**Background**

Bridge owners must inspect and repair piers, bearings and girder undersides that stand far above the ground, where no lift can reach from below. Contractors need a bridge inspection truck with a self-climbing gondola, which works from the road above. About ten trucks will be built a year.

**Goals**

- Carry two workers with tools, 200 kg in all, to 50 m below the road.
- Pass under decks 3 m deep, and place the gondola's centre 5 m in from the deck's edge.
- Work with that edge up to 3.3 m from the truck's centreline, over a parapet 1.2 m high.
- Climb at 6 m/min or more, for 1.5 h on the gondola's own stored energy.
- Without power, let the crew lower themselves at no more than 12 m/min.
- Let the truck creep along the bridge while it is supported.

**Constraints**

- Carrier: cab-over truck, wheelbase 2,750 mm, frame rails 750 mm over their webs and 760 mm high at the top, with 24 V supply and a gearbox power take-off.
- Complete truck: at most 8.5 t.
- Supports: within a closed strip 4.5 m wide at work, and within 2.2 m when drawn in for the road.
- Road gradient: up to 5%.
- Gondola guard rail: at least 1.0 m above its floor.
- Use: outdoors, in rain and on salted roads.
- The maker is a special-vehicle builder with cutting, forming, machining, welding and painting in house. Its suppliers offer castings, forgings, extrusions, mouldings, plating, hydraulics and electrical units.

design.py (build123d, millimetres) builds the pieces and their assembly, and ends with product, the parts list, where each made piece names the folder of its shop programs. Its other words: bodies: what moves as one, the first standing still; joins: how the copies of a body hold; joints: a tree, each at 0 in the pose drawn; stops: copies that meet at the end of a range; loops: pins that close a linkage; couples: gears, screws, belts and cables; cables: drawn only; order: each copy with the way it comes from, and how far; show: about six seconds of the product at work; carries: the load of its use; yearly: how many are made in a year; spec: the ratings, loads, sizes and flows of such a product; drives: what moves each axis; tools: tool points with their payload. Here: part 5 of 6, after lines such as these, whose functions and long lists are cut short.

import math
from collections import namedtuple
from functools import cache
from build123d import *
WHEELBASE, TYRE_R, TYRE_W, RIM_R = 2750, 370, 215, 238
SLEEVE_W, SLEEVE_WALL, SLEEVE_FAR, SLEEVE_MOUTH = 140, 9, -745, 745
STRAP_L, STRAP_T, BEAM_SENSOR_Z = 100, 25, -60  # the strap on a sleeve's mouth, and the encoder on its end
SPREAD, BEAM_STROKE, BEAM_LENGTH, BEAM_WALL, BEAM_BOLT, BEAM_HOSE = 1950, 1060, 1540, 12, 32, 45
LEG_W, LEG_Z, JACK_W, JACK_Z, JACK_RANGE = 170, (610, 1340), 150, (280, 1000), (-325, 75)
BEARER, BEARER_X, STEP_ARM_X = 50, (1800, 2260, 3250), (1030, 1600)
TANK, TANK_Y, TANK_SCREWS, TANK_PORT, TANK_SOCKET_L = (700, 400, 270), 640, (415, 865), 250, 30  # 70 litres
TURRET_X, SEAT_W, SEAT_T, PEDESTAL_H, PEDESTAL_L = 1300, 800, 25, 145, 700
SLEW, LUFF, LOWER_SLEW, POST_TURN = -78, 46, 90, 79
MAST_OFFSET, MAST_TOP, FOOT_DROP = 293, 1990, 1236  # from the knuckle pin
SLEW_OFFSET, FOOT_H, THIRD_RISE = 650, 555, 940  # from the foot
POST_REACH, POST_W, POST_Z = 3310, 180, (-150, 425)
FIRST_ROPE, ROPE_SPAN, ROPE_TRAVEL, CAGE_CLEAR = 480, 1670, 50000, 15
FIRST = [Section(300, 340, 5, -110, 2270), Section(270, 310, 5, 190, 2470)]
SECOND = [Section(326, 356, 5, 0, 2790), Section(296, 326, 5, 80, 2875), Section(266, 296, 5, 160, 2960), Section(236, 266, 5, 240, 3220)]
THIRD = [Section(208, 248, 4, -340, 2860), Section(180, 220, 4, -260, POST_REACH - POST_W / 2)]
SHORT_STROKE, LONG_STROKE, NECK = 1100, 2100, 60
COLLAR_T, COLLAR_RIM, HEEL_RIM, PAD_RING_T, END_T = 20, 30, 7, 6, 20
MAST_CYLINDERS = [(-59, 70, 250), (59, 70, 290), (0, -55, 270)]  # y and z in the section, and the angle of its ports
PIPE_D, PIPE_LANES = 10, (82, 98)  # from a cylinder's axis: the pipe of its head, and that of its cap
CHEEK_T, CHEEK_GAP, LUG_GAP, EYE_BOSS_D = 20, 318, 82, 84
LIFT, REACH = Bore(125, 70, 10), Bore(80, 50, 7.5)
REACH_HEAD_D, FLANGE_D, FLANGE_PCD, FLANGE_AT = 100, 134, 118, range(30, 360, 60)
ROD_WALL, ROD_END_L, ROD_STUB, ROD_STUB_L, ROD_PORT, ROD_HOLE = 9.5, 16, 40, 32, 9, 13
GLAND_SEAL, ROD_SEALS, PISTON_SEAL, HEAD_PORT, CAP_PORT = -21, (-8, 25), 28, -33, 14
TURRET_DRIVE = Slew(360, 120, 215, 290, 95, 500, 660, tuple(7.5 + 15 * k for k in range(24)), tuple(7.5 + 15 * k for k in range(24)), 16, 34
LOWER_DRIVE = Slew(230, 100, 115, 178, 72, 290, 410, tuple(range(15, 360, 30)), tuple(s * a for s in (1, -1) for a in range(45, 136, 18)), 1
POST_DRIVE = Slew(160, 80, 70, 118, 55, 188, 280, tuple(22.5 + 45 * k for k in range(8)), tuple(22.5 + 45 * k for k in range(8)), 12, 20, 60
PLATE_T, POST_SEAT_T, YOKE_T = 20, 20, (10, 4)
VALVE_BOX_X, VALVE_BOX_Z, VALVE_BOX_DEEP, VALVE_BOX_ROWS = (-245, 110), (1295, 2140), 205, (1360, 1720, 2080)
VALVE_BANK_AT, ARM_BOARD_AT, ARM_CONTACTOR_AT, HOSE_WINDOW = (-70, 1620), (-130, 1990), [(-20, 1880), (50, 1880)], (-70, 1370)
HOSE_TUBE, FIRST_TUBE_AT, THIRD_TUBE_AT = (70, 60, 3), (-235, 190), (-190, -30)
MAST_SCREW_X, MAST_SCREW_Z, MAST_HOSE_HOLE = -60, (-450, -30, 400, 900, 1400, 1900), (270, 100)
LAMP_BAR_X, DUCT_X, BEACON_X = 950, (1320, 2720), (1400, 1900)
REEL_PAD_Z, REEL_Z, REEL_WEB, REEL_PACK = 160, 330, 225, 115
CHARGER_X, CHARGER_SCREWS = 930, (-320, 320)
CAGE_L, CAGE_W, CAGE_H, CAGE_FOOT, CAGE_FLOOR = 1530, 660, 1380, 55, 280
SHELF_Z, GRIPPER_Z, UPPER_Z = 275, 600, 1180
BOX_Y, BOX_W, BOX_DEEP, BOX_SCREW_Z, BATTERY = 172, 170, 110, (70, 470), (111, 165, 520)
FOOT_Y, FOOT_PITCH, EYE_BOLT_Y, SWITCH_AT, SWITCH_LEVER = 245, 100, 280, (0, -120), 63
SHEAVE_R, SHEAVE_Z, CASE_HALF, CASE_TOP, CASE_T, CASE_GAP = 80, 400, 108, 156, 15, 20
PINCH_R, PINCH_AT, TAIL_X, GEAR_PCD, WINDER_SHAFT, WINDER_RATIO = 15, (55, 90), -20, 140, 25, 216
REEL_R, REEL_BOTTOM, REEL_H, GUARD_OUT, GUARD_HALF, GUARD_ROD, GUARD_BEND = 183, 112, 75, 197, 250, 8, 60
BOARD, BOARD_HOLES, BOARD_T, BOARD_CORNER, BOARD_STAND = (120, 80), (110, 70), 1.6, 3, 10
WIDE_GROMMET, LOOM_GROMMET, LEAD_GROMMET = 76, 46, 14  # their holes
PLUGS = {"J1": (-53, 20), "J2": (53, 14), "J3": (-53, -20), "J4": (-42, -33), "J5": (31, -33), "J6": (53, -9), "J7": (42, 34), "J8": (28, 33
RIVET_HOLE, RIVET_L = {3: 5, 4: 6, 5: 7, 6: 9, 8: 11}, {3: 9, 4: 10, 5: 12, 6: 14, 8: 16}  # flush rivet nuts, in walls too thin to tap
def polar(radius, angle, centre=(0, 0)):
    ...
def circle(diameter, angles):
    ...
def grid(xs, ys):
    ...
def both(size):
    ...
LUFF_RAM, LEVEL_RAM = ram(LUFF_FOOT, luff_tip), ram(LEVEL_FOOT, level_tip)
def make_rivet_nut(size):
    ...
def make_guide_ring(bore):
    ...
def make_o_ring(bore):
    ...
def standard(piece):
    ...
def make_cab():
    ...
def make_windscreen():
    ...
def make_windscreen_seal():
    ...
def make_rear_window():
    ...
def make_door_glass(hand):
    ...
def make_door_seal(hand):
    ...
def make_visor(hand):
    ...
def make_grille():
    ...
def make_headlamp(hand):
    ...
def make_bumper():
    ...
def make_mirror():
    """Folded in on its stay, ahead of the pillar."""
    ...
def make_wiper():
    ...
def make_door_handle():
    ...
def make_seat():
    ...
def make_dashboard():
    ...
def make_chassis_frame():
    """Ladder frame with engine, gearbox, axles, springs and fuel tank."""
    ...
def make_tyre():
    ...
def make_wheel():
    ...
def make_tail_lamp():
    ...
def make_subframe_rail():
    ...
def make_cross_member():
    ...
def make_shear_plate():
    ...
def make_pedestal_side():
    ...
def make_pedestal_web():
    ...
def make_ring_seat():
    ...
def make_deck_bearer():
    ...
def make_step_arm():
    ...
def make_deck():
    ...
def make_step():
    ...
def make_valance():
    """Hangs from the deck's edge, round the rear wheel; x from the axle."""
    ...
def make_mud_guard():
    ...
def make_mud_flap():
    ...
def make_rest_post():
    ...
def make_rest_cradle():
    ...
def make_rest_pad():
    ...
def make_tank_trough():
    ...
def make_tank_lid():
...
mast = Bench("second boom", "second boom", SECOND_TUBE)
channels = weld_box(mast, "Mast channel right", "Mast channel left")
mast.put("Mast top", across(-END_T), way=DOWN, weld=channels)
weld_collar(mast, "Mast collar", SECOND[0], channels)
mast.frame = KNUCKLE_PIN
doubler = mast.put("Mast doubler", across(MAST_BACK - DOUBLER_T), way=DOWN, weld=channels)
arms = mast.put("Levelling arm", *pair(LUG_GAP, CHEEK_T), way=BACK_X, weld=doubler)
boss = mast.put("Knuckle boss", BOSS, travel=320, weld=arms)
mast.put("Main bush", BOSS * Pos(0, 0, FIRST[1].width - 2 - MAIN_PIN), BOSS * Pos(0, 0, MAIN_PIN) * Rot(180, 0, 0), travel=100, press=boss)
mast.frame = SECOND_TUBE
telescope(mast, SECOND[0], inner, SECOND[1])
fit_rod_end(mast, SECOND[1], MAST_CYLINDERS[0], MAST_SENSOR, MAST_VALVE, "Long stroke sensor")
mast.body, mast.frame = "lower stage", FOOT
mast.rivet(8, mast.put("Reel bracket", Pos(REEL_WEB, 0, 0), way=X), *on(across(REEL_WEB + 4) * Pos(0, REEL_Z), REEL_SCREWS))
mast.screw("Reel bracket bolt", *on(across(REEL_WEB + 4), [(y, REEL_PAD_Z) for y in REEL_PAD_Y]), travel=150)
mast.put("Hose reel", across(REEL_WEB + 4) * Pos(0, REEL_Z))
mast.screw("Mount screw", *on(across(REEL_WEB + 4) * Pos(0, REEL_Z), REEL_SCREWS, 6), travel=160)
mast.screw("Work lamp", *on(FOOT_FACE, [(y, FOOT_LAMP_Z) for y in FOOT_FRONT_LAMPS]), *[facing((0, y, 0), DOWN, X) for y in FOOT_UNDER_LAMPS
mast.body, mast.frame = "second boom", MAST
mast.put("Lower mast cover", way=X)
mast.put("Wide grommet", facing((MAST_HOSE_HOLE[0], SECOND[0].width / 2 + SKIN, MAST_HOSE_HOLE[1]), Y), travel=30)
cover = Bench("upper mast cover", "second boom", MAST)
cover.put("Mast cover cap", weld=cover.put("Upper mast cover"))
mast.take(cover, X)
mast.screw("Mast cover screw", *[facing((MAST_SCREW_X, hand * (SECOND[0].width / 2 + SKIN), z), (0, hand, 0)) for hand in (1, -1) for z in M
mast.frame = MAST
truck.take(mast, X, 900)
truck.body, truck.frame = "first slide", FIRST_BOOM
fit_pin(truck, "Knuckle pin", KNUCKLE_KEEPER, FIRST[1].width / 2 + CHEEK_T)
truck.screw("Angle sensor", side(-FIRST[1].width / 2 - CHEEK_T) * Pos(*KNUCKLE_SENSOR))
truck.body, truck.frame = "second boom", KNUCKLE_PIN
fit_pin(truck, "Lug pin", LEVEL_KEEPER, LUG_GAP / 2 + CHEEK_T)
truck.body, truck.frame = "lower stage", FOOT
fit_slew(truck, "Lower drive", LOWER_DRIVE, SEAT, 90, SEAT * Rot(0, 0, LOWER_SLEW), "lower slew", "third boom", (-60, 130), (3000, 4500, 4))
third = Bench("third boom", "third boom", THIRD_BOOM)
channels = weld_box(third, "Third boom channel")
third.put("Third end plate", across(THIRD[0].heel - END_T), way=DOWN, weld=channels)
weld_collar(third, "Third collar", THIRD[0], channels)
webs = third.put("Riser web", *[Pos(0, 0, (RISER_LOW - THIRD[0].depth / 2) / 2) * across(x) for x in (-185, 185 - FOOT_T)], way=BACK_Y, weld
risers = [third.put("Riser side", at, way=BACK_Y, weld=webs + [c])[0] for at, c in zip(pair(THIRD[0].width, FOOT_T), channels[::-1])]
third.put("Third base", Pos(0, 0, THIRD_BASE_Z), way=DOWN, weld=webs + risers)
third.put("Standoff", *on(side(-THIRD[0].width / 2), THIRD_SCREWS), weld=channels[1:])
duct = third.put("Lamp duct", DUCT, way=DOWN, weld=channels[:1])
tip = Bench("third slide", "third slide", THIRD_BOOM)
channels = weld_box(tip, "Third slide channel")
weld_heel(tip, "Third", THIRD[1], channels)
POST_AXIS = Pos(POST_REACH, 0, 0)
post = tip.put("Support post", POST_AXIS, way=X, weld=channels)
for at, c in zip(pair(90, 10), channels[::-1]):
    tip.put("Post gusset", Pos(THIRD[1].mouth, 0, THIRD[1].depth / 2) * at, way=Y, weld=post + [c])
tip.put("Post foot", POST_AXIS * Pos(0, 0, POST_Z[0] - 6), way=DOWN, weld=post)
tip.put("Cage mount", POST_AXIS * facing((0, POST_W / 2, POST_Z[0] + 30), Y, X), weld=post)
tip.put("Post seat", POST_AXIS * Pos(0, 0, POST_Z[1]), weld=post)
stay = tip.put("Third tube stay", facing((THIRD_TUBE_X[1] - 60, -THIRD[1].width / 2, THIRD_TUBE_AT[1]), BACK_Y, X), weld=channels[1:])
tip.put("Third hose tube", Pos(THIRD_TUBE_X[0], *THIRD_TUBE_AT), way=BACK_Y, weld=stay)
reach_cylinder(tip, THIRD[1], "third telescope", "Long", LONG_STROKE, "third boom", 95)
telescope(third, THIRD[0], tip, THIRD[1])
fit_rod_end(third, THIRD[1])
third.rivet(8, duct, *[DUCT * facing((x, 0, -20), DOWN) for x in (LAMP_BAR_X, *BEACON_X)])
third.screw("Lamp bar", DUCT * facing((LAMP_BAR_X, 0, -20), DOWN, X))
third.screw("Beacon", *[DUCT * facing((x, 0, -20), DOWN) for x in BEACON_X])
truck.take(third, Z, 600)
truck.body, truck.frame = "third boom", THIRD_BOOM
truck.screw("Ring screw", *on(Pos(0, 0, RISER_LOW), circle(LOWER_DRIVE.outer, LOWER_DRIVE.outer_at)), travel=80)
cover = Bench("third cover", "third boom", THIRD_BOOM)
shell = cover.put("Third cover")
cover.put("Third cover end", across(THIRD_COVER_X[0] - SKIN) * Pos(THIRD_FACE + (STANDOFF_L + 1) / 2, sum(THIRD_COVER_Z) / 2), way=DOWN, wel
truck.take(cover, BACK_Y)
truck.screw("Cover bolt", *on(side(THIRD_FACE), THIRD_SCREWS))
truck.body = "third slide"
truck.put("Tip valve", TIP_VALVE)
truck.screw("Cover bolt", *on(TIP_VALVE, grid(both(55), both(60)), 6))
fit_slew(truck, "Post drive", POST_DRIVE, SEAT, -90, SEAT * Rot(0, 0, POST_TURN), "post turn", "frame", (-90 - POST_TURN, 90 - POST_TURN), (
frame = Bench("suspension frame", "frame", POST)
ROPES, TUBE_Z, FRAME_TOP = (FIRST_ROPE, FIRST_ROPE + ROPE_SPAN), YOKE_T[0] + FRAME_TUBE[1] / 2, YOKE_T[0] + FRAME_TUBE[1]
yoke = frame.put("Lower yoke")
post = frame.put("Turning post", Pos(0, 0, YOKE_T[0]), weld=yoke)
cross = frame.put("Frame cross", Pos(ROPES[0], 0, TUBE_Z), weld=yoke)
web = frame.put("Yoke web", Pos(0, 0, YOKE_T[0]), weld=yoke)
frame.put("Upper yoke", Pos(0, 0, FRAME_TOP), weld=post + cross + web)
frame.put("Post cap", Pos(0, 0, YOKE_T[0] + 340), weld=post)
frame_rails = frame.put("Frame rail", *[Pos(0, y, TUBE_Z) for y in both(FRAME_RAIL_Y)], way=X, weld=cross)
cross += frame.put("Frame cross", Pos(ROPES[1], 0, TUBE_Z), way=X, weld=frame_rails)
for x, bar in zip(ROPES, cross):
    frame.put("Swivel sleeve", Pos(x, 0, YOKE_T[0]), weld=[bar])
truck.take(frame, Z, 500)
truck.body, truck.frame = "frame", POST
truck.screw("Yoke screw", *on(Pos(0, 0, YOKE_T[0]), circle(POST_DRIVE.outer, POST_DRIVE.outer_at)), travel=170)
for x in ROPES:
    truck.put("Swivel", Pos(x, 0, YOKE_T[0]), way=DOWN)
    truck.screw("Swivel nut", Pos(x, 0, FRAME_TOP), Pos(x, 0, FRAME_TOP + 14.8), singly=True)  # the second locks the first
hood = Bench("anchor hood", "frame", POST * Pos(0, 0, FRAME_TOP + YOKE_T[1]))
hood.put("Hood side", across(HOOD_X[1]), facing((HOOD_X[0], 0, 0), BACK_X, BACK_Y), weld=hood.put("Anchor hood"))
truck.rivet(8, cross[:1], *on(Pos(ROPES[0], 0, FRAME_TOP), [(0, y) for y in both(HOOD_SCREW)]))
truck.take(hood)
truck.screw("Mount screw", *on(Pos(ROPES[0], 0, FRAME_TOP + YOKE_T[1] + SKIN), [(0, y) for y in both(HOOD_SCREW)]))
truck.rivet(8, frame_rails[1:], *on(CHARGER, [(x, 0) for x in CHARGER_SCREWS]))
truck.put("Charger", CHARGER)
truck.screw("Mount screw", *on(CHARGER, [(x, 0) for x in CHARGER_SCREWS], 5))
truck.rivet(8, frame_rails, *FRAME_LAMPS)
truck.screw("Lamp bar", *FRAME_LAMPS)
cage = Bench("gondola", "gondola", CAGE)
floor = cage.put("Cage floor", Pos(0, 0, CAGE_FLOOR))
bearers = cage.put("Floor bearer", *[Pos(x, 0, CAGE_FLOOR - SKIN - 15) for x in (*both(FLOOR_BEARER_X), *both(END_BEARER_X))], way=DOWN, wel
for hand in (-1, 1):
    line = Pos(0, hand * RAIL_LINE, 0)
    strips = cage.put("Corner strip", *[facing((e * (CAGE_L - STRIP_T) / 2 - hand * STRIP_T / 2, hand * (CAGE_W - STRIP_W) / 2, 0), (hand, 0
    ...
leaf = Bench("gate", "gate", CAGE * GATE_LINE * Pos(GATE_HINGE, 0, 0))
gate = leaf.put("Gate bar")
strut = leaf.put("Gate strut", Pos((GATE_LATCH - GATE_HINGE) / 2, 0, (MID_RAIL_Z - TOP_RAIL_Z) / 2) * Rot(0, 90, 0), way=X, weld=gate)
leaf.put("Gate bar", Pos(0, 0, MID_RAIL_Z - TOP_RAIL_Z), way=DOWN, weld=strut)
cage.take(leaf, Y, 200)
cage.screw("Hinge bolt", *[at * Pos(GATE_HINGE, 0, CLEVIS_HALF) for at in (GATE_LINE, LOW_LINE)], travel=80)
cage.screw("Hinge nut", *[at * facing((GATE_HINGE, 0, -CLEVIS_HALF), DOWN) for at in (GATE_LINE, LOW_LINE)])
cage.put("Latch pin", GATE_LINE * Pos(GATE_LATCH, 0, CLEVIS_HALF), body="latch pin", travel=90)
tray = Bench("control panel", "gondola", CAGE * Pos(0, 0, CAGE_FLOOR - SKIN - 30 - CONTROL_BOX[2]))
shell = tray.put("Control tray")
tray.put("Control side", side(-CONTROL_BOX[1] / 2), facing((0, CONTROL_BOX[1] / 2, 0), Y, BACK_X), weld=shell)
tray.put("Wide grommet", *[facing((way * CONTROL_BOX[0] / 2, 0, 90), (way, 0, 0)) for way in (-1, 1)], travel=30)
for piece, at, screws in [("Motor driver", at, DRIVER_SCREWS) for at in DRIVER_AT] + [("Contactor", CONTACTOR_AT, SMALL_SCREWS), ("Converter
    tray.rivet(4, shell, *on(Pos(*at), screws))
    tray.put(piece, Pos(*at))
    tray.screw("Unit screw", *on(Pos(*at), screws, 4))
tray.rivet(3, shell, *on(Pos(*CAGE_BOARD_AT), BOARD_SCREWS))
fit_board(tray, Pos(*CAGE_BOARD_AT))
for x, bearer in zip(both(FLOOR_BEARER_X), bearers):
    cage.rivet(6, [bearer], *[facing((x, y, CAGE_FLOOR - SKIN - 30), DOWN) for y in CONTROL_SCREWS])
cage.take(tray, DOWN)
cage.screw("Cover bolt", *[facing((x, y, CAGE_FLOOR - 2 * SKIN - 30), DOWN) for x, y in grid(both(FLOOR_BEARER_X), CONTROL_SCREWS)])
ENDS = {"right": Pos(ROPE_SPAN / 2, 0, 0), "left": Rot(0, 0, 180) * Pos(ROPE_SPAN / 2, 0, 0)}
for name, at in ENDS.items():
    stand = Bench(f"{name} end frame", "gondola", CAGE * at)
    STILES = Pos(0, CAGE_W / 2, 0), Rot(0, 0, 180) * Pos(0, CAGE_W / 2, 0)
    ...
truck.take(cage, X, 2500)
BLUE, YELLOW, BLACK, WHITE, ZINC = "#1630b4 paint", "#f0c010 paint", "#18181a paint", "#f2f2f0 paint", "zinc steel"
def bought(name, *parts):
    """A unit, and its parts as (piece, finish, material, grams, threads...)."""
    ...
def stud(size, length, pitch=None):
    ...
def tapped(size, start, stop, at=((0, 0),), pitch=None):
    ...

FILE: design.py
for piece, hole, grams in (("Wide grommet", WIDE_GROMMET, 8), ("Loom grommet", LOOM_GROMMET, 5), ("Lead grommet", LEAD_GROMMET, 1)):
    bought(f"open grommet for a hole of {hole}", (piece, "black rubber", "rubber EPDM", grams))
bought(f"brushless motor 48 V 600 W with encoder, on a planetary reducer {WINDER_RATIO}:1",
       ("Winder reducer", "grey paint", "aluminium", 5200), ("Reducer shaft", "steel", "steel", 220), ("Winder motor", BLACK, "aluminium", 3200), ("Winder rotor", "steel", "steel", 1400))
bought("spring-applied brake 48 V 20 W, 5 N m, with hand release and centrifugal speed limiter 4200 rpm", ("Brake", BLACK, "aluminium", 3000))
bought("overspeed rope gripper for 7 mm rope, 5 kN", ("Gripper", "grey paint", "aluminium", 4500))
bought("lithium-ion battery 48 V 13 Ah with protection board, thermistor and 30 A fuse", ("Battery", "dark grey plastic", "ABS", 7500))
bought("rotary cam switch, 22 mm, three positions, 60 V 63 A", ("Supply selector", "black plastic", "PA6", 200, stud(22, 20, 1.5)))
bought("rotary switch, 22 mm, 60 V 25 A", ("Rotary switch", "black plastic", "PA6", 70, stud(22, 20, 1.5)))
bought("rotary selector switch, 22 mm, eight positions, CAN, 24 V", ("Axis selector", "black plastic", "PA6", 70, stud(22, 20, 1.5)))
bought("spring-centred joystick switch, 22 mm, two ways, 24 V", ("Joystick", "black plastic", "PA6", 90, stud(22, 20, 1.5)))
bought("emergency stop button, 22 mm, normally closed, 60 V 6 A", ("Stop button", "#d01818 plastic", "PA6", 70, stud(22, 20, 1.5)))
bought("keyed charging socket, 22 mm, 48 V 15 A", ("Charging socket", "black plastic", "PA6", 50, stud(22, 20, 1.5)))
bought("ring nut M22 x 1.5", ("Panel nut", "black plastic", "PA6", 3, *tapped(22, 0, 6, pitch=1.5)))
bought("lever limit switch, 24 V", ("Limit switch", "grey paint", "zinc", 300))
bought("area sensor, laser scanner, 24 V 3 W", ("Area sensor", "black plastic", "PC", 130, stud(6, 12)))
bought("colour sensor, 24 V 1 W", ("Colour sensor", "black plastic", "PC", 40, stud(6, 12)))
bought("brushless motor driver 48 V 30 A, CAN, with brake output and regeneration", ("Motor driver", "aluminium", "aluminium", 600))
bought("contactor 48 V 60 A, coil 24 V 0.25 A", ("Contactor", "black plastic", "PA6", 400))
bought("converter 48 V to 24 V 3 A", ("Converter", "aluminium", "aluminium", 250))
bought("fixed castor 90, rubber", ("Castor fork", ZINC, "steel", 450), ("Castor wheel", "black rubber", "rubber", 300))
bought("foam fender 150 x 1080 on a tube", ("Cushion", "#f0c010 plastic", "aluminium", 1800))
bought("rubber buffer block 50 x 144, with steel sleeves in its holes", ("Cage foot", "black rubber", "rubber", 450))
bought("ball lock pin 10 x 50", ("Latch pin", "stainless steel", "stainless steel", 50))
for size, length in RIVET_L.items():
    bought(f"flush blind rivet nut M{size}", (f"Rivet nut M{size}", ZINC, "steel", {3: 0.8, 4: 1.1, 5: 1.6, 6: 3.6, 8: 5.2}[size], *tapped(size, -0.4 * length, -length)))
bought("weld nut M8", ("Weld nut", "steel", "steel", 5, *tapped(8, 0, 6.8)))
bought("eye bolt M8", ("Eye bolt", ZINC, "steel", 60, stud(8, 12)))
bought("hexagon pillar M3 x 10, male and female", ("Board pillar", "brass", "brass", 2, stud(3, 8), *tapped(3, BOARD_STAND, BOARD_STAND - 7)))
bought(f"parallel key DIN 6885 B {KEY[0]} x {KEY[1]} x {KEY[2]}", ("Key", "steel", "steel", 16))
bought(f"sealed ball bearing 6008-2RS, {BEARING_BORE} x {BEARING_D} x {CASE_T}", ("Sheave bearing outer", "steel", "steel", 125), ("Sheave bearing inner", "steel", "steel", 70))

# ================================================================ ropes, hoses and wiring

cables = []
HOSE, WRAPPED, LEAD = "black rubber", "#a8acb0 rubber", "dark grey rubber"


def run(body, frame, *corners):
    """The corners of a cable's way on one body, in that frame."""
    return [(body, (frame * Pos(*corner)).position) for corner in corners]


def lane(corners, *offset):
    """The same way, so far to the side of its first corner."""
    ways, aside, beside = [(b - a).normalized() for (_, a), (_, b) in zip(corners, corners[1:])], Vector(*offset), []
    for (body, point), before, after in zip(corners, ways[:1] + ways, ways + ways[-1:]):
        aside -= before * (aside.dot(before + after) / before.dot(before + after))
        beside.append((body, point + aside))
    return beside


def plug(body, board, name):
    """Down onto a plug of a board that stands in that frame."""
    return run(body, board, (*PLUGS[name], BOARD_STAND + 55), (*PLUGS[name], BOARD_STAND + BOARD_T + 7))


def cable(diameter, finish, corners, radius=None):
    """Straight from corner to corner, and bent round each."""
    legs = [b - a for (_, a), (_, b) in zip(corners, corners[1:])]
    stations = [(*corners[0], legs[0])]
    for k, (before, after) in enumerate(zip(legs, legs[1:]), 1):
        room = min(before.length * (0.49 if k > 1 else 0.9), after.length * (0.49 if k < len(legs) - 1 else 0.9))
        reach = min(room, (radius or 8 * diameter) * max(0.2, math.tan(math.radians(before.get_angle(after) / 2))))
        stations += [(corners[k][0], corners[k][1] + way.normalized() * step, way) for way, step in ((before, -reach), (after, reach))]
    stations.append((*corners[-1], legs[-1]))
    cables.append({"d": diameter, "finish": finish, "through": [[body, [round(v, 1) for v in point], [round(v, 4) for v in way.normalized()]] for body, point, way in stations]})



for x, at in zip(ROPES, (ENDS["left"], ENDS["right"])):
    wrap = [(px, 0, pz) for px, pz in (polar(SHEAVE_R / math.cos(math.radians(15)), a, (SHEAVE_R, SHEAVE_Z)) for a in range(195, 436, 30))]
    bend = [polar(TAIL_R / math.cos(math.radians(15)), a, (TAIL_X + TAIL_R, SHEAVE_Z + SHEAVE_R - TAIL_R)) for a in (105, 135, 165)]
    tail = [*[(px, aside, pz) for (px, pz), aside in zip(bend, (0, 9, 5))], (TAIL_X, 0, SHEAVE_Z - 60), (TAIL_X, 0, SHELF_Z - 50), (-80, 50, REEL_BOTTOM + 40)]
    coil = [(px, py, REEL_BOTTOM + 15) for px, py in circle(2 * REEL_R - 50, range(90, -271, -45))]
    cable(7, "galvanised steel", run("frame", POST, (x, 0, YOKE_T[0] - SWIVEL_L)) + run("gondola", CAGE * at, (0, 0, CAGE_H + 100), *wrap, *tail, *coil), SHEAVE_R)

# ---------------------------------------------------------------- steel pipes behind the holding valves, and the encoders' wires

for case, stand in ((luff, LUFF_RAM), (level, LEVEL_RAM)):
    port_z = lift_head_z(stand) + HEAD_PORT
    cable(PIPE_D, ZINC, run(case.body, case.frame, (92, 22, 100), (92, 70, 100), (50, 100, 220), (0, 115, 400), (0, 115, port_z), (0, LIFT.bore / 2 + 12, port_z)), 3 * PIPE_D)
for k, (body, case_frame) in PIPED.items():
    (y, z, ports), (next_y, next_z, _), turn = MAST_CYLINDERS[k - 1], MAST_CYLINDERS[k], SECOND[k].heel - END_T - NECK + 9
    for lane_r, radius, height, port in zip(PIPE_LANES, (REACH_HEAD_D / 2, REACH.bore / 2 + REACH.wall), (HEAD_PORT, cap_port(LONG_STROKE)), (ROD_PORT, -ROD_PORT)):
        cable(PIPE_D, ZINC, run(body, case_frame, (radius - 4, 0, height), (lane_r, 0, height))
              + run(body, SECOND_TUBE, (turn, *polar(lane_r, ports, (y, z))), (turn, next_y, next_z + port), (SECOND[k].heel - ROD_STUB_L + 6, next_y, next_z + port)), 3 * PIPE_D)
for outer, inner, frame_, section, last, (y, z, _), (valve_y, valve_z), sensor in (
        ("first boom", "first slide", FIRST_TUBE, FIRST[1], FIRST[1], CENTRAL, END_VALVE, END_SENSOR), ("third boom", "third slide", THIRD_BOOM, THIRD[1], THIRD[1], CENTRAL, END_VALVE, END_SENSOR),
        ("second boom", "lower stage", SECOND_TUBE, SECOND[1], SECOND[3], MAST_CYLINDERS[0], MAST_VALVE, MAST_SENSOR)):
    face = section.heel - 2 * END_T - NECK
    for port in both(ROD_PORT):
        near = (port > 0) == (valve_z > z)
        out, valve_port = face - 72 - 13 * (not near), (valve_y - 10 * (port < 0), valve_z + 14 + 2 * port)
        cable(PIPE_D, ZINC, run(outer, frame_, (face - 38, *valve_port), (out, *valve_port), (out, y, z + port), (face - 6, y, z + port)), 3 * PIPE_D)
    cable(1, "stainless steel", run(outer, frame_, (face + 10, *sensor)) + run(inner, frame_, (last.heel - END_T, *sensor)))

# ---------------------------------------------------------------- on the truck

TANK_FLOOR, LEVER_X, LEVER_Z = ARM_UNDER - 6 - TANK[2], LEVERS.position.X + 65, RAIL_Z - 40
FILTER = STEP_ARM_X[1], -TANK_SCREWS[1]
cable(22, HOSE, run("truck", HERE, (STEP_X - TANK_PORT, TANK_Y, TANK_FLOOR), (STEP_X - TANK_PORT, TANK_Y, 470), (760, TANK_Y, 470), (760, 330, 470)))
cable(16, HOSE, run("truck", HERE, (760, 270, 415), (760, 270, 290), (1050, 250, 290), (1200, 250, 540), (3720, 250, 540), (3720, -560, 540), (LEVER_X - 10, -560, 700), (LEVER_X - 10, -560, LEVER_Z)))
cable(16, HOSE, run("truck", HERE, (FILTER[0] + 50, FILTER[1], 760), (1740, FILTER[1], 760), (1740, FILTER[1], 545), (1740, TANK_Y, 545), (STEP_X + TANK_PORT, TANK_Y, 500), (STEP_X + TANK_PORT, TANK_Y, TANK_FLOOR)))
cable(16, HOSE, run("truck", HERE, (LEVER_X - 35, -380, LEVER_Z), (LEVER_X - 35, -380, 720), (3770, -450, 570), (3600, -450, 560), (3350, -440, 560), (3200, -440, 760), (1850, -440, 760), (1800, -700, 760), (FILTER[0] + 50, FILTER[1] + 20, 740)))
for k, (name, at) in enumerate(OUTWARD.items()):
    (x, hand), port, side_z = OUTRIGGERS[name], -440 - 28 * k, 735 - 28 * k
    if hand < 0:
        feed = [(LEVER_X, port, LEVER_Z), (LEVER_X, port, 690), (3750, port, 500), (3650 - 30 * k, 415, 500), (x, 415 + 100 * (x > WHEELBASE), side_z - 40), (x, 850, side_z - 40)]
        feed[4:4] = [(3450, 415, side_z), (x + 200, 415, side_z)] * (x < WHEELBASE)
    else:
        feed = [(LEVER_X, port, LEVER_Z), (LEVER_X, port, side_z)] + [(3450, -415, side_z), (x, -415, side_z)] * (x < WHEELBASE) + [(x, -850, side_z)]
    hoses = run("truck", HERE, *feed) + run("truck", at, (-850, 0, RAIL_Z + 52), (SLEEVE_FAR + 60, 0, RAIL_Z + 52))
    pair_ = [lane(hoses, side_, 0, 0) for side_ in both(7)]
    cable(12, HOSE, pair_[0] + run("truck", at, (SLEEVE_FAR + 130, 0, RAIL_Z + 26)))
    hole = SPREAD - LEG_W / 2 - BEAM_HOSE
    to_jack = run(f"{name} beam", at, (hole, 0, RAIL_Z + 52), (hole, 0, LEG_Z[1] + 80), (SPREAD - 52, 0, LEG_Z[1] + 80), (SPREAD - 52, 0, LEG_Z[1] - 30), (SPREAD - 38, 0, LEG_Z[1] - 70))
    cable(12, HOSE, pair_[1] + to_jack, 38)
    signal, wire_z = lane(hoses, 0, 12, 0), RAIL_Z + BEAM_SENSOR_Z
    cable(5, LEAD, signal + lane(to_jack, *heading(at, (0, 9, 0))), 38)
    cable(5, LEAD, [("truck", signal[-2][1] - Vector(0, 0, 52))] + run("truck", at, (SLEEVE_FAR - 45, 22, RAIL_Z), (SLEEVE_FAR - 45, 22, wire_z + 35)))
    cable(1, "stainless steel", run("truck", at, (SLEEVE_FAR - 2, 0, wire_z)) + run(f"{name} beam", at, (SPREAD - LEG_W / 2, 0, wire_z)))

BANK_X, BANK_Y, BANK_Z = VALVE_BANK_AT[0], FIRST_TUBE_AT[0], (VALVE_BANK_AT[1] - 155, VALVE_BANK_AT[1] + 155)
ARM_PLUG = {name: plug("turret", ARM * CHEEK * Pos(*ARM_BOARD_AT), name) for name in PLUGS}
well = run("turret", ARM, (BANK_X, BANK_Y, BANK_Z[0]), (BANK_X, BANK_Y, HOSE_WINDOW[1]), (BANK_X, 0, HOSE_WINDOW[1]), (BANK_X, 0, 1200)) + run("truck", Pos(TURRET_X, 0, 0) * Rot(0, 0, SLEW), (BANK_X, 0, 700))
TO_ENCODER = (1760, -120, 700), (1760, -120, 1060), (1780, -480, 1060), (TURRET_X + worm_line(TURRET_DRIVE)[0], -520, 1190), (TURRET_X + worm_line(TURRET_DRIVE)[0], -460, 1190)
wells = [lane(well, *heading(ARM, (x, 0, 0))) for x in (-44, -22, 0, 22, 44)]
cable(16, HOSE, wells[0] + run("truck", HERE, (1700, -230, 560), (3680, -230, 560), (3680, -420, 530), (3780, -410, 700), (LEVER_X - 20, -410, 740), (LEVER_X - 20, -410, LEVER_Z)))
cable(16, HOSE, wells[1] + run("truck", HERE, (1030, -100, 700), (1030, -250, 530), (1030, -520, 530), (1030, -520, 720), (1400, FILTER[1], 760), (FILTER[0] - 50, FILTER[1], 760)))
cable(13, HOSE, wells[2] + run("truck", HERE, (1740, -150, 700), (1740, -150, 1060), (1740, -400, 1060), (1720, -400, 1157)))
cable(10, LEAD, ARM_PLUG["J1"][::-1] + run("turret", ARM, (-222, -235, 1930), (-222, -215, 1850), (-222, -215, 1440)) + wells[3][1:] + run("truck", HERE, (1000, 100, 720), (600, 100, 720), (430, 100, 790)))
cable(6, LEAD, ARM_PLUG["J2"][::-1] + run("turret", ARM, (-212, -240, 1900), (-212, -228, 1440)) + lane(wells[3], *heading(ARM, (0, 14, 0)))[1:] + run("truck", HERE, *TO_ENCODER))
cable(8, LEAD, ARM_PLUG["J2"][::-1] + run("turret", ARM, (-230, -250, 1900), (-230, -250, 1440)) + lane(wells[3], *heading(ARM, (0, -16, 0)))[1:]
      + run("truck", HERE, (1400, 215, 560), (3700, 215, 560), (3740, -270, 560), (3780, -270, 740), (3790, -270, 790), (LEVER_X + 10, -270, 790), (LEVER_X + 10, -270, LEVER_Z)))
cable(8, LEAD, run("turret", ARM, (-222, -227, 1898), (-222, -275, 1898), (-77, -275, 1960)) + ARM_PLUG["J2"])
cable(8, LEAD, ARM_PLUG["J2"][::-1] + run("turret", ARM, (-70, -240, 1900), (-115, -225, 1830), (-115, -225, BANK_Z[1])))
for (x, z), name in zip(BOX_SWITCHES, ("J3", "J2", "J3")):
    cable(5, LEAD, run("turret", ARM, (x, -CHEEK_GAP / 2 - CHEEK_T - VALVE_BOX_DEEP + 45, z), (x, -290, z)) + ARM_PLUG[name])
for k, (x, z) in enumerate(ARM_CONTACTOR_AT):
    out = -300 - 20 * k
    load = [(-40, out, 2040), (-100, -262, 2070), (-100, -259, 2120)] if k else [(-115, out, BANK_Z[1] + 45), (-115, -254, BANK_Z[1] + 45), (-115, -254, BANK_Z[1])]
    cable(5, LEAD, run("turret", ARM, (x, -230, z + 36), (x, -230, z + 100 + 15 * k)) + ARM_PLUG[f"J{7 + k}"])
    cable(6, LEAD, run("turret", ARM, (x, -263, z + 18), (x, out, z + 18), (-222, out, z + 18), (-222, -227, z + 18)))
    cable(6, LEAD, run("turret", ARM, (x, -263, z - 18), (x, out - 12, z - 18), *load))
CUT_X, CUT_Z = ARM_CONTACTOR_AT[0][0], ARM_CONTACTOR_AT[0][1] - 18  # the stop contactor's output, which also feeds the unloading coil and the tip valve
for load in ([(-230, -330, 1840), (-230, -250, 1800)], [(-75, -300, 2000), (-92, -253, 2115)]):
    cable(6, LEAD, run("turret", ARM, (CUT_X, -263, CUT_Z), (CUT_X, -340, CUT_Z), *load))
cable(13, HOSE, wells[4][:3] + run("turret", ARM, (300, 0, 1600)) + run("luff barrel", luff.frame, (200, 0, 80), (LIFT.bore / 2 + LIFT.wall + 38, 0, 80)))

# ---------------------------------------------------------------- along the arm: twin hoses, and the cable of supply and bus

LOOP_Y, SHORT_END, MAST_HOLE_X = FIRST_TUBE_AT[0], FIRST[1].heel - 2 * END_T - NECK, MAST_OFFSET + MAST_HOSE_HOLE[0]
trunk = (run("turret", ARM, (-100, LOOP_Y, BANK_Z[1]), (-100, LOOP_Y, 2230), (-330, LOOP_Y, 2420))
         + run("first boom", FIRST_BOOM, (-10, LOOP_Y, 160), (230, LOOP_Y, 235), (430, LOOP_Y, 390), (1450, LOOP_Y, 390), (1450, LOOP_Y, 290), (800, LOOP_Y, 290))
         + run("first slide", FIRST_BOOM, (800, LOOP_Y, FIRST_TUBE_AT[1]), (2580, LOOP_Y, FIRST_TUBE_AT[1]), (2480, LOOP_Y, -230))
         + run("second boom", KNUCKLE_PIN, (-130, LOOP_Y, -330), (65, LOOP_Y, -370), (65, 205, -370), (65, 205, MAST_HOSE_HOLE[1]), (MAST_HOLE_X, 205, MAST_HOSE_HOLE[1]), (MAST_HOLE_X, 85, MAST_HOSE_HOLE[1]))
         + run("lower stage", FOOT, (MAST_HOSE_HOLE[0] + 12, 85, REEL_Z)))
level_line, second_line, *reeled, bus = [lane(trunk, *heading(ARM, (x, y, 0))) for y in (18, 0, -18) for x in both(8)]
cable(13, WRAPPED, level_line[:11] + run("first slide", FIRST_BOOM, (2610, -100, 190), (1900, -100, 170), (1830, -90, 20)) + run("level barrel", level.frame, (92, -60, 90), (92, -22, 80)))
cable(13, WRAPPED, second_line[:15] + run("second boom", MAST, (-225, 190, MAST_TOP + 40), (-225, -130, MAST_TOP + 40), (MAST_VALVE[1], -160, MAST_TOP + 40), (MAST_VALVE[1], MAST_VALVE[0] - 22, MAST_TOP + 40)))
for line in (*reeled, bus):
    x, y, _ = (FOOT.inverse() * Pos(line[-1][1])).position
    line[-1:] = run("lower stage", FOOT, (x, y, REEL_Z + math.sqrt(REEL_PACK ** 2 - y ** 2)))
for line in reeled:
    cable(13, WRAPPED, line)
cable(10, LEAD, ARM_PLUG["J2"][::-1] + run("turret", ARM, (-92, -253, 2090)) + bus[1:])
heel = run("turret", ARM, (-130, -275, BANK_Z[1]), (-130, -275, 2200), (-400, -200, 2350)) + run("first boom", FIRST_TUBE, (-230, END_VALVE[0], END_VALVE[1]), (SHORT_END - 38, *END_VALVE))
cable(13, HOSE, heel)
cable(6, LEAD, ARM_PLUG["J2"][::-1] + run("turret", ARM, (-150, -270, 2080), (-150, -270, 2190), (-420, -170, 2330)) + run("first boom", FIRST_TUBE, (-250, *END_SENSOR), (SHORT_END - 75, *END_SENSOR)))
cable(6, LEAD, ARM_PLUG["J2"][::-1] + run("turret", ARM, (-135, -215, 2080), (-135, -215, 2250), (PIVOT_SENSOR[0], -194, PIVOT_SENSOR[1] - 48)))
cable(6, LEAD, bus[11:12] + run("first slide", FIRST_BOOM, (KNUCKLE_SENSOR[0], -190, KNUCKLE_SENSOR[1] - 120), (KNUCKLE_SENSOR[0], -164, KNUCKLE_SENSOR[1] - 48)))
cable(6, LEAD, bus[14:15] + run("second boom", MAST, (-200, 180, 0), (-200, 180, MAST_TOP + 80), (MAST_SENSOR[1] - 16, MAST_SENSOR[0] + 15, MAST_TOP + 80)))

THIRD_Y, THIRD_Z, THIRD_END = *THIRD_TUBE_AT, THIRD[0].heel - END_T
# In the third boom's cover, hose and bus run over the stand-offs and back under them to a loop, which rolls out by half the stroke
THIRD_LOOP_X, THIRD_LOOP_Z = THIRD_TUBE_X[0] - 60, (160, 55)
THIRD_ANCHOR = THIRD_LOOP_X + LONG_STROKE / 2 + 160
union = (run("lower stage", FOOT, (REEL_WEB + 149, 0, REEL_Z), (REEL_WEB + 205, 0, REEL_Z), (400, *FOOT_HOSE_HOLE), (0, *FOOT_HOSE_HOLE), (0, SLEW_OFFSET, 470))
         + run("third boom", THIRD_BOOM, (0, 0, RISER_LOW + 55), (0, THIRD_Y + 8, RISER_LOW + 55), (0, THIRD_Y, THIRD_LOOP_Z[0]))
         + run("third boom", THIRD_BOOM, *[(THIRD_ANCHOR, THIRD_Y, z) for z in THIRD_LOOP_Z], (THIRD_LOOP_X, THIRD_Y, THIRD_LOOP_Z[1]))
         + run("third slide", THIRD_BOOM, (THIRD_LOOP_X, THIRD_Y, THIRD_Z), (POST_REACH + 200, THIRD_Y, THIRD_Z), (POST_REACH + 200, THIRD_Y, POST_BOX_Z), (POST_REACH + 200, -44, POST_BOX_Z)))
slew_line, third_line, tip_line, tip_bus = [lane(union, *heading(FOOT, (0, y, z))) for y, z in grid(both(8), both(8))]
WORM_X, WORM_Z = -worm_line(LOWER_DRIVE)[0], FOOT_H + PLATE_T + worm_line(LOWER_DRIVE)[1]
cable(13, HOSE, slew_line[:3] + run("lower stage", FOOT, (WORM_X, *FOOT_HOSE_HOLE), (WORM_X, 860, 450), (WORM_X, 860, WORM_Z - 37)))
cable(13, HOSE, third_line[:7] + run("third boom", THIRD_BOOM, (THIRD_END - 20, -180, -120), (THIRD_END - 20, -180, END_VALVE[1]), (THIRD_END - 20, END_VALVE[0] - 22, END_VALVE[1])))
cable(13, HOSE, tip_line)
cable(10, LEAD, tip_bus)
cable(6, LEAD, tip_bus[3:4] + run("lower stage", FOOT, (-60, FOOT_HOSE_HOLE[0] + 15, FOOT_HOSE_HOLE[1]), (WORM_X + 30, FOOT_HOSE_HOLE[0] + 15, FOOT_HOSE_HOLE[1]), (WORM_X + 30, 1050, 480), (WORM_X, 1050, WORM_Z), (WORM_X, 1007, WORM_Z)))
cable(6, LEAD, tip_bus[3:4] + run("lower stage", FOOT, (0, 330, 260), (0, 330, 160), (0, FOOT_UNDER_LAMPS[1], 50), (0, FOOT_UNDER_LAMPS[1], FOOT_SKIN)))
FRONT, (NEAR_LAMP, FAR_LAMP), NOSE = SECOND[3].depth / 2 + FOOT_T + 14, FOOT_FRONT_LAMPS, FOOT_EDGE[0][0] - 14
for corners in ([(0, FOOT_UNDER_LAMPS[1] - 30, -14), (0, FOOT_UNDER_LAMPS[0] + 30, -14)], [(85, FOOT_UNDER_LAMPS[1], -14), (FRONT, FOOT_UNDER_LAMPS[1], -14), (FRONT, FOOT_UNDER_LAMPS[1], FOOT_LAMP_Z - 30)],
                [(FRONT, FAR_LAMP - 85, FOOT_LAMP_Z), (FRONT, NEAR_LAMP + 85, FOOT_LAMP_Z)], [(FRONT, NEAR_LAMP - 85, FOOT_LAMP_Z), (FRONT, NOSE, FOOT_LAMP_Z), (85, NOSE, FOOT_LAMP_Z)]):
    cable(6, LEAD, run("lower stage", FOOT, *corners))
cable(6, LEAD, tip_bus[5:6] + run("third boom", THIRD_BOOM, (-20, 170, RISER_LOW + 55), (THIRD_END - 30, 170, -120), (THIRD_END - 30, 170, END_SENSOR[1]), (THIRD_END - 30, END_SENSOR[0] + 35, END_SENSOR[1])))
cable(6, LEAD, tip_bus[5:6] + run("third boom", THIRD_BOOM, (20, 170, RISER_LOW + 55), (500, 170, -150), (540, 50, -138), (LAMP_BAR_X - 20, 50, -138), (LAMP_BAR_X, 50, -149)))
for x0, x1 in zip((LAMP_BAR_X, *BEACON_X), BEACON_X):
    cable(6, LEAD, run("third boom", THIRD_BOOM, (x0, 50, -149), (x0 + 20, 50, -138), (x1 - 20, 50, -138), (x1, 50, -149)))
TIP = THIRD_BOOM * POST_AXIS
POST_WORM = worm_line(POST_DRIVE)[0], POST_Z[1] + POST_SEAT_T + worm_line(POST_DRIVE)[1]
cable(13, HOSE, run("third slide", TIP, (300, 0, POST_BOX_Z + 76), (300, 0, 330), (POST_WORM[0], -170, 330), (POST_WORM[0], -170, POST_WORM[1] - 29)))
cable(6, LEAD, run("third slide", TIP, (330, -20, POST_BOX_Z + 76), (330, -20, 300), (POST_WORM[0], -340, 330), (POST_WORM[0], -340, POST_WORM[1]), (POST_WORM[0], -292, POST_WORM[1])))
cable(10, LEAD, run("third slide", TIP, (140, -44, POST_HOSE_Z), (140, -150, POST_HOSE_Z), (0, -150, POST_HOSE_Z), (0, 0, POST_HOSE_Z))
      + run("frame", POST, (0, 0, YOKE_T[0] + 200), (108, 0, YOKE_T[0] + 200), (108, FRAME_RAIL_Y, YOKE_T[0] + 200), (CHARGER_X - 295, FRAME_RAIL_Y, YOKE_T[0] + 200)))

for y in both(FRAME_RAIL_Y):
    cable(6, LEAD, run("frame", POST, (108, 0, YOKE_T[0] + 200), (108, math.copysign(400, y), YOKE_T[0] + 170), (FIRST_ROPE + 60, y * 0.95, FRAME_TOP + 25), (FIRST_ROPE + 65, y * 0.88, FRAME_TOP - 10), (FIRST_ROPE + 65, y * 0.88, -12), (FRAME_LAMP_X - 350, y, -12)))

# ---------------------------------------------------------------- on the gondola

TRAY, UNDER, SELECTOR_Z = tray.frame, CAGE_FLOOR - 70, PANEL_SWITCHES[0][1]
PANEL_AT, CAGE_PLUG = CAGE * ENDS["left"], {name: plug("gondola", TRAY * Pos(*CAGE_BOARD_AT), name) for name in PLUGS}


def down_leg(at, hand, top_z, dx=0, dy=0):
    """From so high in an end frame, down through its shelves and in under the floor."""
    x, y = LOOM[0] + dx, hand * (LOOM[1] + dy)
    return run("gondola", CAGE * at, (x, y, top_z), (x, y, UNDER + dx), (-220, y, UNDER + dx))


def into_tray(way, dy, dz, *inside):
    return run("gondola", TRAY, (way * 330, dy, 90 + dz), (way * 180, dy, 90 + dz), *inside)


def to_panel(dx, dy, z):
    """Up into the operation panel, and round to the back of the switch at that height."""
    back = [(x, BOX_Y + dy / 2, GRIPPER_Z + z + dx / 2) for x in (36, -BOX_DEEP / 2 + 40)]
    return down_leg(ENDS["left"], 1, GRIPPER_Z + z - 130, dx, dy)[::-1] + run("gondola", PANEL_AT, *back)


cable(9, LEAD, down_leg(ENDS["left"], -1, GRIPPER_Z) + to_panel(-12, -8, SELECTOR_Z))
cable(9, LEAD, down_leg(ENDS["right"], -1, GRIPPER_Z) + to_panel(0, -14, SELECTOR_Z))
cable(9, LEAD, down_leg(ENDS["right"], 1, GRIPPER_Z) + run("gondola", CAGE, (450, -250, UNDER - 20)) + to_panel(12, -8, SELECTOR_Z))
cable(9, LEAD, to_panel(-8, 8, SELECTOR_Z)[::-1] + into_tray(-1, -18, 0, (CONTACTOR_AT[0] + 8, CONTACTOR_AT[1] + 18, 88)))
cable(6, LEAD, run("gondola", PANEL_AT, *[(x, BOX_Y, GRIPPER_Z + z) for x, z in ((-15, PANEL_SOCKET[1]), (35, PANEL_SOCKET[1]), (35, PANEL_SWITCHES[0][1]), (-15, PANEL_SWITCHES[0][1]))]))
cable(8, LEAD, run("gondola", PANEL_AT, (0, BOX_Y, UPPER_Z - 45), (20, BOX_Y + 20, UPPER_Z - 90)) + down_leg(ENDS["left"], 1, GRIPPER_Z + 330, 8, 8) + into_tray(-1, -10, 16, (-53, -60, 106)) + CAGE_PLUG["J3"])
for k, (_, z) in enumerate(PANEL_SWITCHES[1:], 1):
    cable(5, LEAD, run("gondola", PANEL_AT, (-15, BOX_Y, GRIPPER_Z + z), (20, BOX_Y - 15 * k, GRIPPER_Z + z), (20, BOX_Y - 15 * k, UPPER_Z - 90), (0, BOX_Y, UPPER_Z - 45)))
for way, at, (x, y) in zip((-1, 1), (ENDS["left"], ENDS["right"]), DRIVER_AT):
    here = CAGE * at
    cable(9, LEAD, run("gondola", TRAY, (CONTACTOR_AT[0], CONTACTOR_AT[1] - 18, 84), (CONTACTOR_AT[0], CONTACTOR_AT[1] - 18, 125), (x, -10, 110), (x, -10, 25), (x, y - 50, 25)))
    cable(5, LEAD, CAGE_PLUG["J2"][::-1] + run("gondola", TRAY, (x - way * 40, -10, 25), (x - way * 40, y - 50, 25)))
    cable(10, LEAD, run("gondola", here, (SHEAVE_R, -160, SHEAVE_Z + 85), (SHEAVE_R, -160, SHEAVE_Z + 130)) + down_leg(at, -1, SHEAVE_Z + 130, 13, 0) + into_tray(way, 14, 0, (x + way * 40, y - 20, 90), (x + way * 40, y - 20, 45)))
    cable(5, LEAD, run("gondola", here, (SHEAVE_R - 62, 70, SHEAVE_Z), (-100, 70, SHEAVE_Z), (-58, 130, SHEAVE_Z - 50)) + down_leg(at, 1, SHELF_Z + 50, 0, 0) + into_tray(way, 12, 16, (x + way * 20, y, 106), (x + way * 20, y, 45)))
    cable(5, LEAD, run("gondola", here, (0, SWITCH_AT[1] - 28, CAGE_H + 40), (0, SWITCH_AT[1] - 48, CAGE_H + 40), (0, SWITCH_AT[1] - 48, UPPER_Z + 60), (0, 0, UPPER_Z + 60), (-8, -8, UPPER_Z - 60), (-85, -60, UPPER_Z - 120), (-85, -60, SHEAVE_Z + 120))
          + down_leg(at, -1, SHEAVE_Z + 60, -13, 0) + into_tray(way, 0, -16, (way * 30, -20, 74)) + CAGE_PLUG["J4"])
    cable(5, LEAD, run("gondola", here, (TAIL_X, COLOUR_SENSOR_AT[1] + 8, SHELF_Z - 31), (TAIL_X, COLOUR_SENSOR_AT[1] + 8, UNDER), (-220, 70, UNDER)) + into_tray(way, 12, -18, (way * 20, -15, 72)) + CAGE_PLUG["J6"])
    cable(5, LEAD, run("gondola", here, (-25, SCANNER_Y, CAGE_FOOT - 12), (-220, SCANNER_Y, CAGE_FOOT - 12)) + into_tray(way, -12, -18, (way * 10, -25, 72)) + CAGE_PLUG["J5"])
cable(5, LEAD, run("gondola", TRAY, (CONTACTOR_AT[0], CONTACTOR_AT[1] + 18, 84), (CONTACTOR_AT[0], CONTACTOR_AT[1] + 18, 135), (CONVERTER_AT[0], -60, 135), (CONVERTER_AT[0], -60, 34)))
cable(5, LEAD, run("gondola", TRAY, (CONVERTER_AT[0] - 20, -55, 34), (CONVERTER_AT[0] - 20, -55, 80)) + CAGE_PLUG["J1"])
cable(5, LEAD, run("gondola", TRAY, (CONTACTOR_AT[0] + 28, -75, 60), (-60, -75, 60)) + CAGE_PLUG["J7"])

if __name__ == "__main__":
    assembly = Compound(children=[
        *[at * make_chassis_frame() for at in places["Chassis frame"]],  # Chassis frame
        *[at * make_cab() for at in places["Cab"]],  # Cab
        *[at * make_windscreen() for at in places["Windscreen"]],  # Windscreen
        *[at * make_windscreen_seal() for at in places["Windscreen seal"]],  # Windscreen seal
        *[at * make_rear_window() for at in places["Rear window"]],  # Rear window
        *[at * make_grille() for at in places["Grille"]],  # Grille
        *[at * make_bumper() for at in places["Bumper"]],  # Bumper
        *[at * make_dashboard() for at in places["Dashboard"]],  # Dashboard
        *[at * make_door_glass(1) for at in places["Door glass left"]],  # Door glass left
        *[at * make_door_seal(1) for at in places["Door seal left"]],  # Door seal left
        *[at * make_visor(1) for at in places["Visor left"]],  # Visor left
        *[at * make_headlamp(1) for at in places["Headlamp left"]],  # Headlamp left
        *[at * make_seat() for at in places["Seat"]],  # Seat
        *[at * make_mirror() for at in places["Mirror"]],  # Mirror
        *[at * make_door_handle() for at in places["Door handle"]],  # Door handle
        *[at * make_wiper() for at in places["Wiper"]],  # Wiper
        *[at * make_tail_lamp() for at in places["Tail lamp"]],  # Tail lamp
        *[at * make_wheel() for at in places["Wheel"]],  # Wheel
        *[at * make_tyre() for at in places["Tyre"]],  # Tyre
        *[at * make_door_glass(-1) for at in places["Door glass right"]],  # Door glass right
        *[at * make_door_seal(-1) for at in places["Door seal right"]],  # Door seal right
        *[at * make_visor(-1) for at in places["Visor right"]],  # Visor right
        *[at * make_headlamp(-1) for at in places["Headlamp right"]],  # Headlamp right
        *[at * make_pump() for at in places["Pump"]],  # Pump
        *[at * standard("Pump screw") for at in places["Pump screw"]],  # Pump screw
        *[at * make_subframe_rail() for at in places["Subframe rail"]],  # Subframe rail
        *[at * make_cross_member() for at in places["Cross member"]],  # Cross member
        *[at * make_sleeve() for at in places["Sleeve"]],  # Sleeve
        *[at * make_sleeve_end() for at in places["Sleeve end"]],  # Sleeve end
        *[at * make_sleeve_strap() for at in places["Sleeve strap"]],  # Sleeve strap
        *[at * make_pedestal_side() for at in places["Pedestal side"]],  # Pedestal side
        *[at * make_pedestal_web() for at in places["Pedestal web"]],  # Pedestal web
        *[at * make_ring_seat() for at in places["Ring seat"]],  # Ring seat
        *[at * make_shear_plate() for at in places["Shear plate"]],  # Shear plate
        *[at * make_step_arm() for at in places["Step arm"]],  # Step arm
        *[at * make_step() for at in places["Step"]],  # Step
        *[at * make_deck_bearer() for at in places["Deck bearer"]],  # Deck bearer
        *[at * make_deck() for at in places["Deck"]],  # Deck
        *[at * make_valance() for at in places["Valance"]],  # Valance
        *[at * make_mud_guard() for at in places["Mud guard"]],  # Mud guard
        *[at * make_rest_post() for at in places["Rest post"]],  # Rest post
        *[at * make_rest_cradle() for at in places["Rest cradle"]],  # Rest cradle
        *[at * make_valve_pad() for at in places["Valve pad"]],  # Valve pad
        *[at * standard("Shear bolt") for at in places["Shear bolt"]],  # Shear bolt
        *[at * make_rest_pad() for at in places["Rest pad"]],  # Rest pad
        *[at * make_lever_valve() for at in places["Lever valve"]],  # Lever valve
        *[at * standard("Valve screw") for at in places["Valve screw"]],  # Valve screw
        *[at * make_rivet_nut(6) for at in places["Rivet nut M6"]],  # Rivet nut M6
        *[at * make_mud_flap() for at in places["Mud flap"]],  # Mud flap
        *[at * standard("Flap bolt") for at in places["Flap bolt"]],  # Flap bolt
        *[at * make_tank_trough() for at in places["Tank trough"]],  # Tank trough
        *[at * make_tank_lid() for at in places["Tank lid"]],  # Tank lid
        *[at * make_tank_strap() for at in places["Tank strap"]],  # Tank strap
        *[at * make_tank_socket() for at in places["Tank socket"]],  # Tank socket
        *[at * make_filler() for at in places["Filler"]],  # Filler
        *[at * make_rivet_nut(8) for at in places["Rivet nut M8"]],  # Rivet nut M8
        *[at * standard("Tank screw") for at in places["Tank screw"]],  # Tank screw
        *[at * make_return_filter() for at in places["Return filter"]],  # Return filter
        *[at * make_beam_cylinder() for at in places["Beam cylinder"]],  # Beam cylinder
        *[at * make_beam_rod() for at in places["Beam rod"]],  # Beam rod
        *[at * standard("Beam cylinder bolt") for at in places["Beam cylinder bolt"]],  # Beam cylinder bolt
        *[at * make_leg() for at in places["Leg"]],  # Leg
        *[at * make_outrigger_beam() for at in places["Outrigger beam"]],  # Outrigger beam
        *[at * make_leg_cap() for at in places["Leg cap"]],  # Leg cap
        *[at * make_leg_guard() for at in places["Leg guard"]],  # Leg guard
        *[at * make_jack_cylinder() for at in places["Jack cylinder"]],  # Jack cylinder
        *[at * make_jack_rod() for at in places["Jack rod"]],  # Jack rod
        *[at * standard("Jack bolt") for at in places["Jack bolt"]],  # Jack bolt
        *[at * make_roller_hood() for at in places["Roller hood"]],  # Roller hood
        *[at * make_roller_cheek() for at in places["Roller cheek"]],  # Roller cheek
        *[at * make_jack_plate() for at in places["Jack plate"]],  # Jack plate
        *[at * make_jack_tube() for at in places["Jack tube"]],  # Jack tube
        *[at * standard("Jack rod bolt") for at in places["Jack rod bolt"]],  # Jack rod bolt
        *[at * make_jack_roller() for at in places["Jack roller"]],  # Jack roller
        *[at * make_roller_pin() for at in places["Roller pin"]],  # Roller pin
        *[at * standard("Beam bolt") for at in places["Beam bolt"]],  # Beam bolt
        *[at * standard("Beam nut") for at in places["Beam nut"]],  # Beam nut
        *[at * make_slew_housing(TURRET_DRIVE) for at in places["Turret drive housing"]],  # Turret drive housing
        *[at * make_slew_ring(TURRET_DRIVE) for at in places["Turret drive ring"]],  # Turret drive ring
        *[at * make_slew_worm(TURRET_DRIVE) for at in places["Turret drive worm"]],  # Turret drive worm
        *[at * make_slew_motor(TURRET_DRIVE) for at in places["Turret drive motor"]],  # Turret drive motor
        *[at * standard("Turret drive screw") for at in places["Turret drive screw"]],  # Turret drive screw
        *[at * make_turret_base() for at in places["Turret base"]],  # Turret base
        *[at * make_turret_cheek() for at in places["Turret cheek"]],  # Turret cheek
        *[at * make_turret_beam() for at in places["Turret beam"]],  # Turret beam
        *[at * make_turret_boss() for at in places["Turret boss"]],  # Turret boss
        *[at * make_turret_lug() for at in places["Turret lug"]],  # Turret lug
        *[at * make_turret_back() for at in places["Turret back"]],  # Turret back
        *[at * make_turret_front() for at in places["Turret front"]],  # Turret front
        *[at * standard("Ring screw") for at in places["Ring screw"]],  # Ring screw
        *[at * make_valve_bank() for at in places["Valve bank"]],  # Valve bank
        *[at * make_board_pillar() for at in places["Board pillar"]],  # Board pillar
        *[at * make_control_board() for at in places["Control board"]],  # Control board
        *[at * standard("Board screw") for at in places["Board screw"]],  # Board screw
        *[at * make_contactor() for at in places["Contactor"]],  # Contactor
        *[at * standard("Unit screw") for at in places["Unit screw"]],  # Unit screw
        *[at * make_angle_sensor() for at in places["Angle sensor"]],  # Angle sensor
        *[at * make_valve_box() for at in places["Valve box"]],  # Valve box
        *[at * standard("Clinch nut") for at in places["Clinch nut"]],  # Clinch nut
        *[at * make_valve_box_lid() for at in places["Valve box lid"]],  # Valve box lid
        *[at * make_stop_button() for at in places["Stop button"]],  # Stop button
        *[at * make_panel_nut() for at in places["Panel nut"]],  # Panel nut
        *[at * make_rotary_switch() for at in places["Axis selector"]],  # Axis selector
        *[at * make_joystick() for at in places["Joystick"]],  # Joystick
        *[at * make_valve_box_door() for at in places["Valve box door"]],  # Valve box door
        *[at * standard("Lid screw") for at in places["Lid screw"]],  # Lid screw
        *[at * standard("Cover bolt") for at in places["Cover bolt"]],  # Cover bolt
        *[at * make_first_boom_right() for at in places["First boom right"]],  # First boom right
        *[at * make_first_boom_left() for at in places["First boom left"]],  # First boom left
        *[at * make_first_bulkhead() for at in places["First bulkhead"]],  # First bulkhead
        *[at * make_pivot_doubler() for at in places["Pivot doubler"]],  # Pivot doubler
        *[at * make_pivot_boss() for at in places["Pivot boss"]],  # Pivot boss
        *[at * make_first_collar() for at in places["First collar"]],  # First collar
        *[at * make_luff_pad() for at in places["Luff pad"]],  # Luff pad
        *[at * make_luff_lug() for at in places["Luff lug"]],  # Luff lug
        *[at * make_housing_back() for at in places["Housing back"]],  # Housing back
        *[at * make_standoff() for at in places["Standoff"]],  # Standoff
        *[at * make_housing_roof() for at in places["Housing roof"]],  # Housing roof
        *[at * make_housing_floor() for at in places["Housing floor"]],  # Housing floor
        *[at * make_main_bush() for at in places["Main bush"]],  # Main bush
        *[at * make_first_slide_right() for at in places["First slide right"]],  # First slide right
        *[at * make_boom_boss() for at in places["Boom boss"]],  # Boom boss
        *[at * make_level_web() for at in places["Level web"]],  # Level web
        *[at * make_first_slide_left() for at in places["First slide left"]],  # First slide left
        *[at * make_first_pad_ring() for at in places["First pad ring"]],  # First pad ring
        *[at * make_first_heel_plate() for at in places["First heel plate"]],  # First heel plate
        *[at * make_head_plate() for at in places["Head plate"]],  # Head plate
        *[at * make_head_tube() for at in places["Head tube"]],  # Head tube
        *[at * make_first_tube_stay() for at in places["First tube stay"]],  # First tube stay
        *[at * make_first_hose_tube() for at in places["First hose tube"]],  # First hose tube
        *[at * make_reach_cap() for at in places["Reach cap"]],  # Reach cap
        *[at * make_short_barrel() for at in places["Short barrel"]],  # Short barrel
        *[at * make_reach_head() for at in places["Reach head"]],  # Reach head
        *[at * make_port_plug() for at in places["Port plug"]],  # Port plug
        *[at * make_rod_end() for at in places["Rod end"]],  # Rod end
        *[at * make_short_feed_pipe() for at in places["Short feed pipe"]],  # Short feed pipe
        *[at * make_short_rod() for at in places["Short rod"]],  # Short rod
        *[at * make_reach_piston() for at in places["Reach piston"]],  # Reach piston
        *[at * make_guide_ring(REACH.bore) for at in places["Reach guide ring"]],  # Reach guide ring
        *[at * make_o_ring(REACH.bore - 8.5) for at in places["Reach bore seal"]],  # Reach bore seal
        *[at * make_reach_gland() for at in places["Reach gland"]],  # Reach gland
        *[at * make_o_ring(REACH.rod - 1.5) for at in places["Reach rod seal"]],  # Reach rod seal
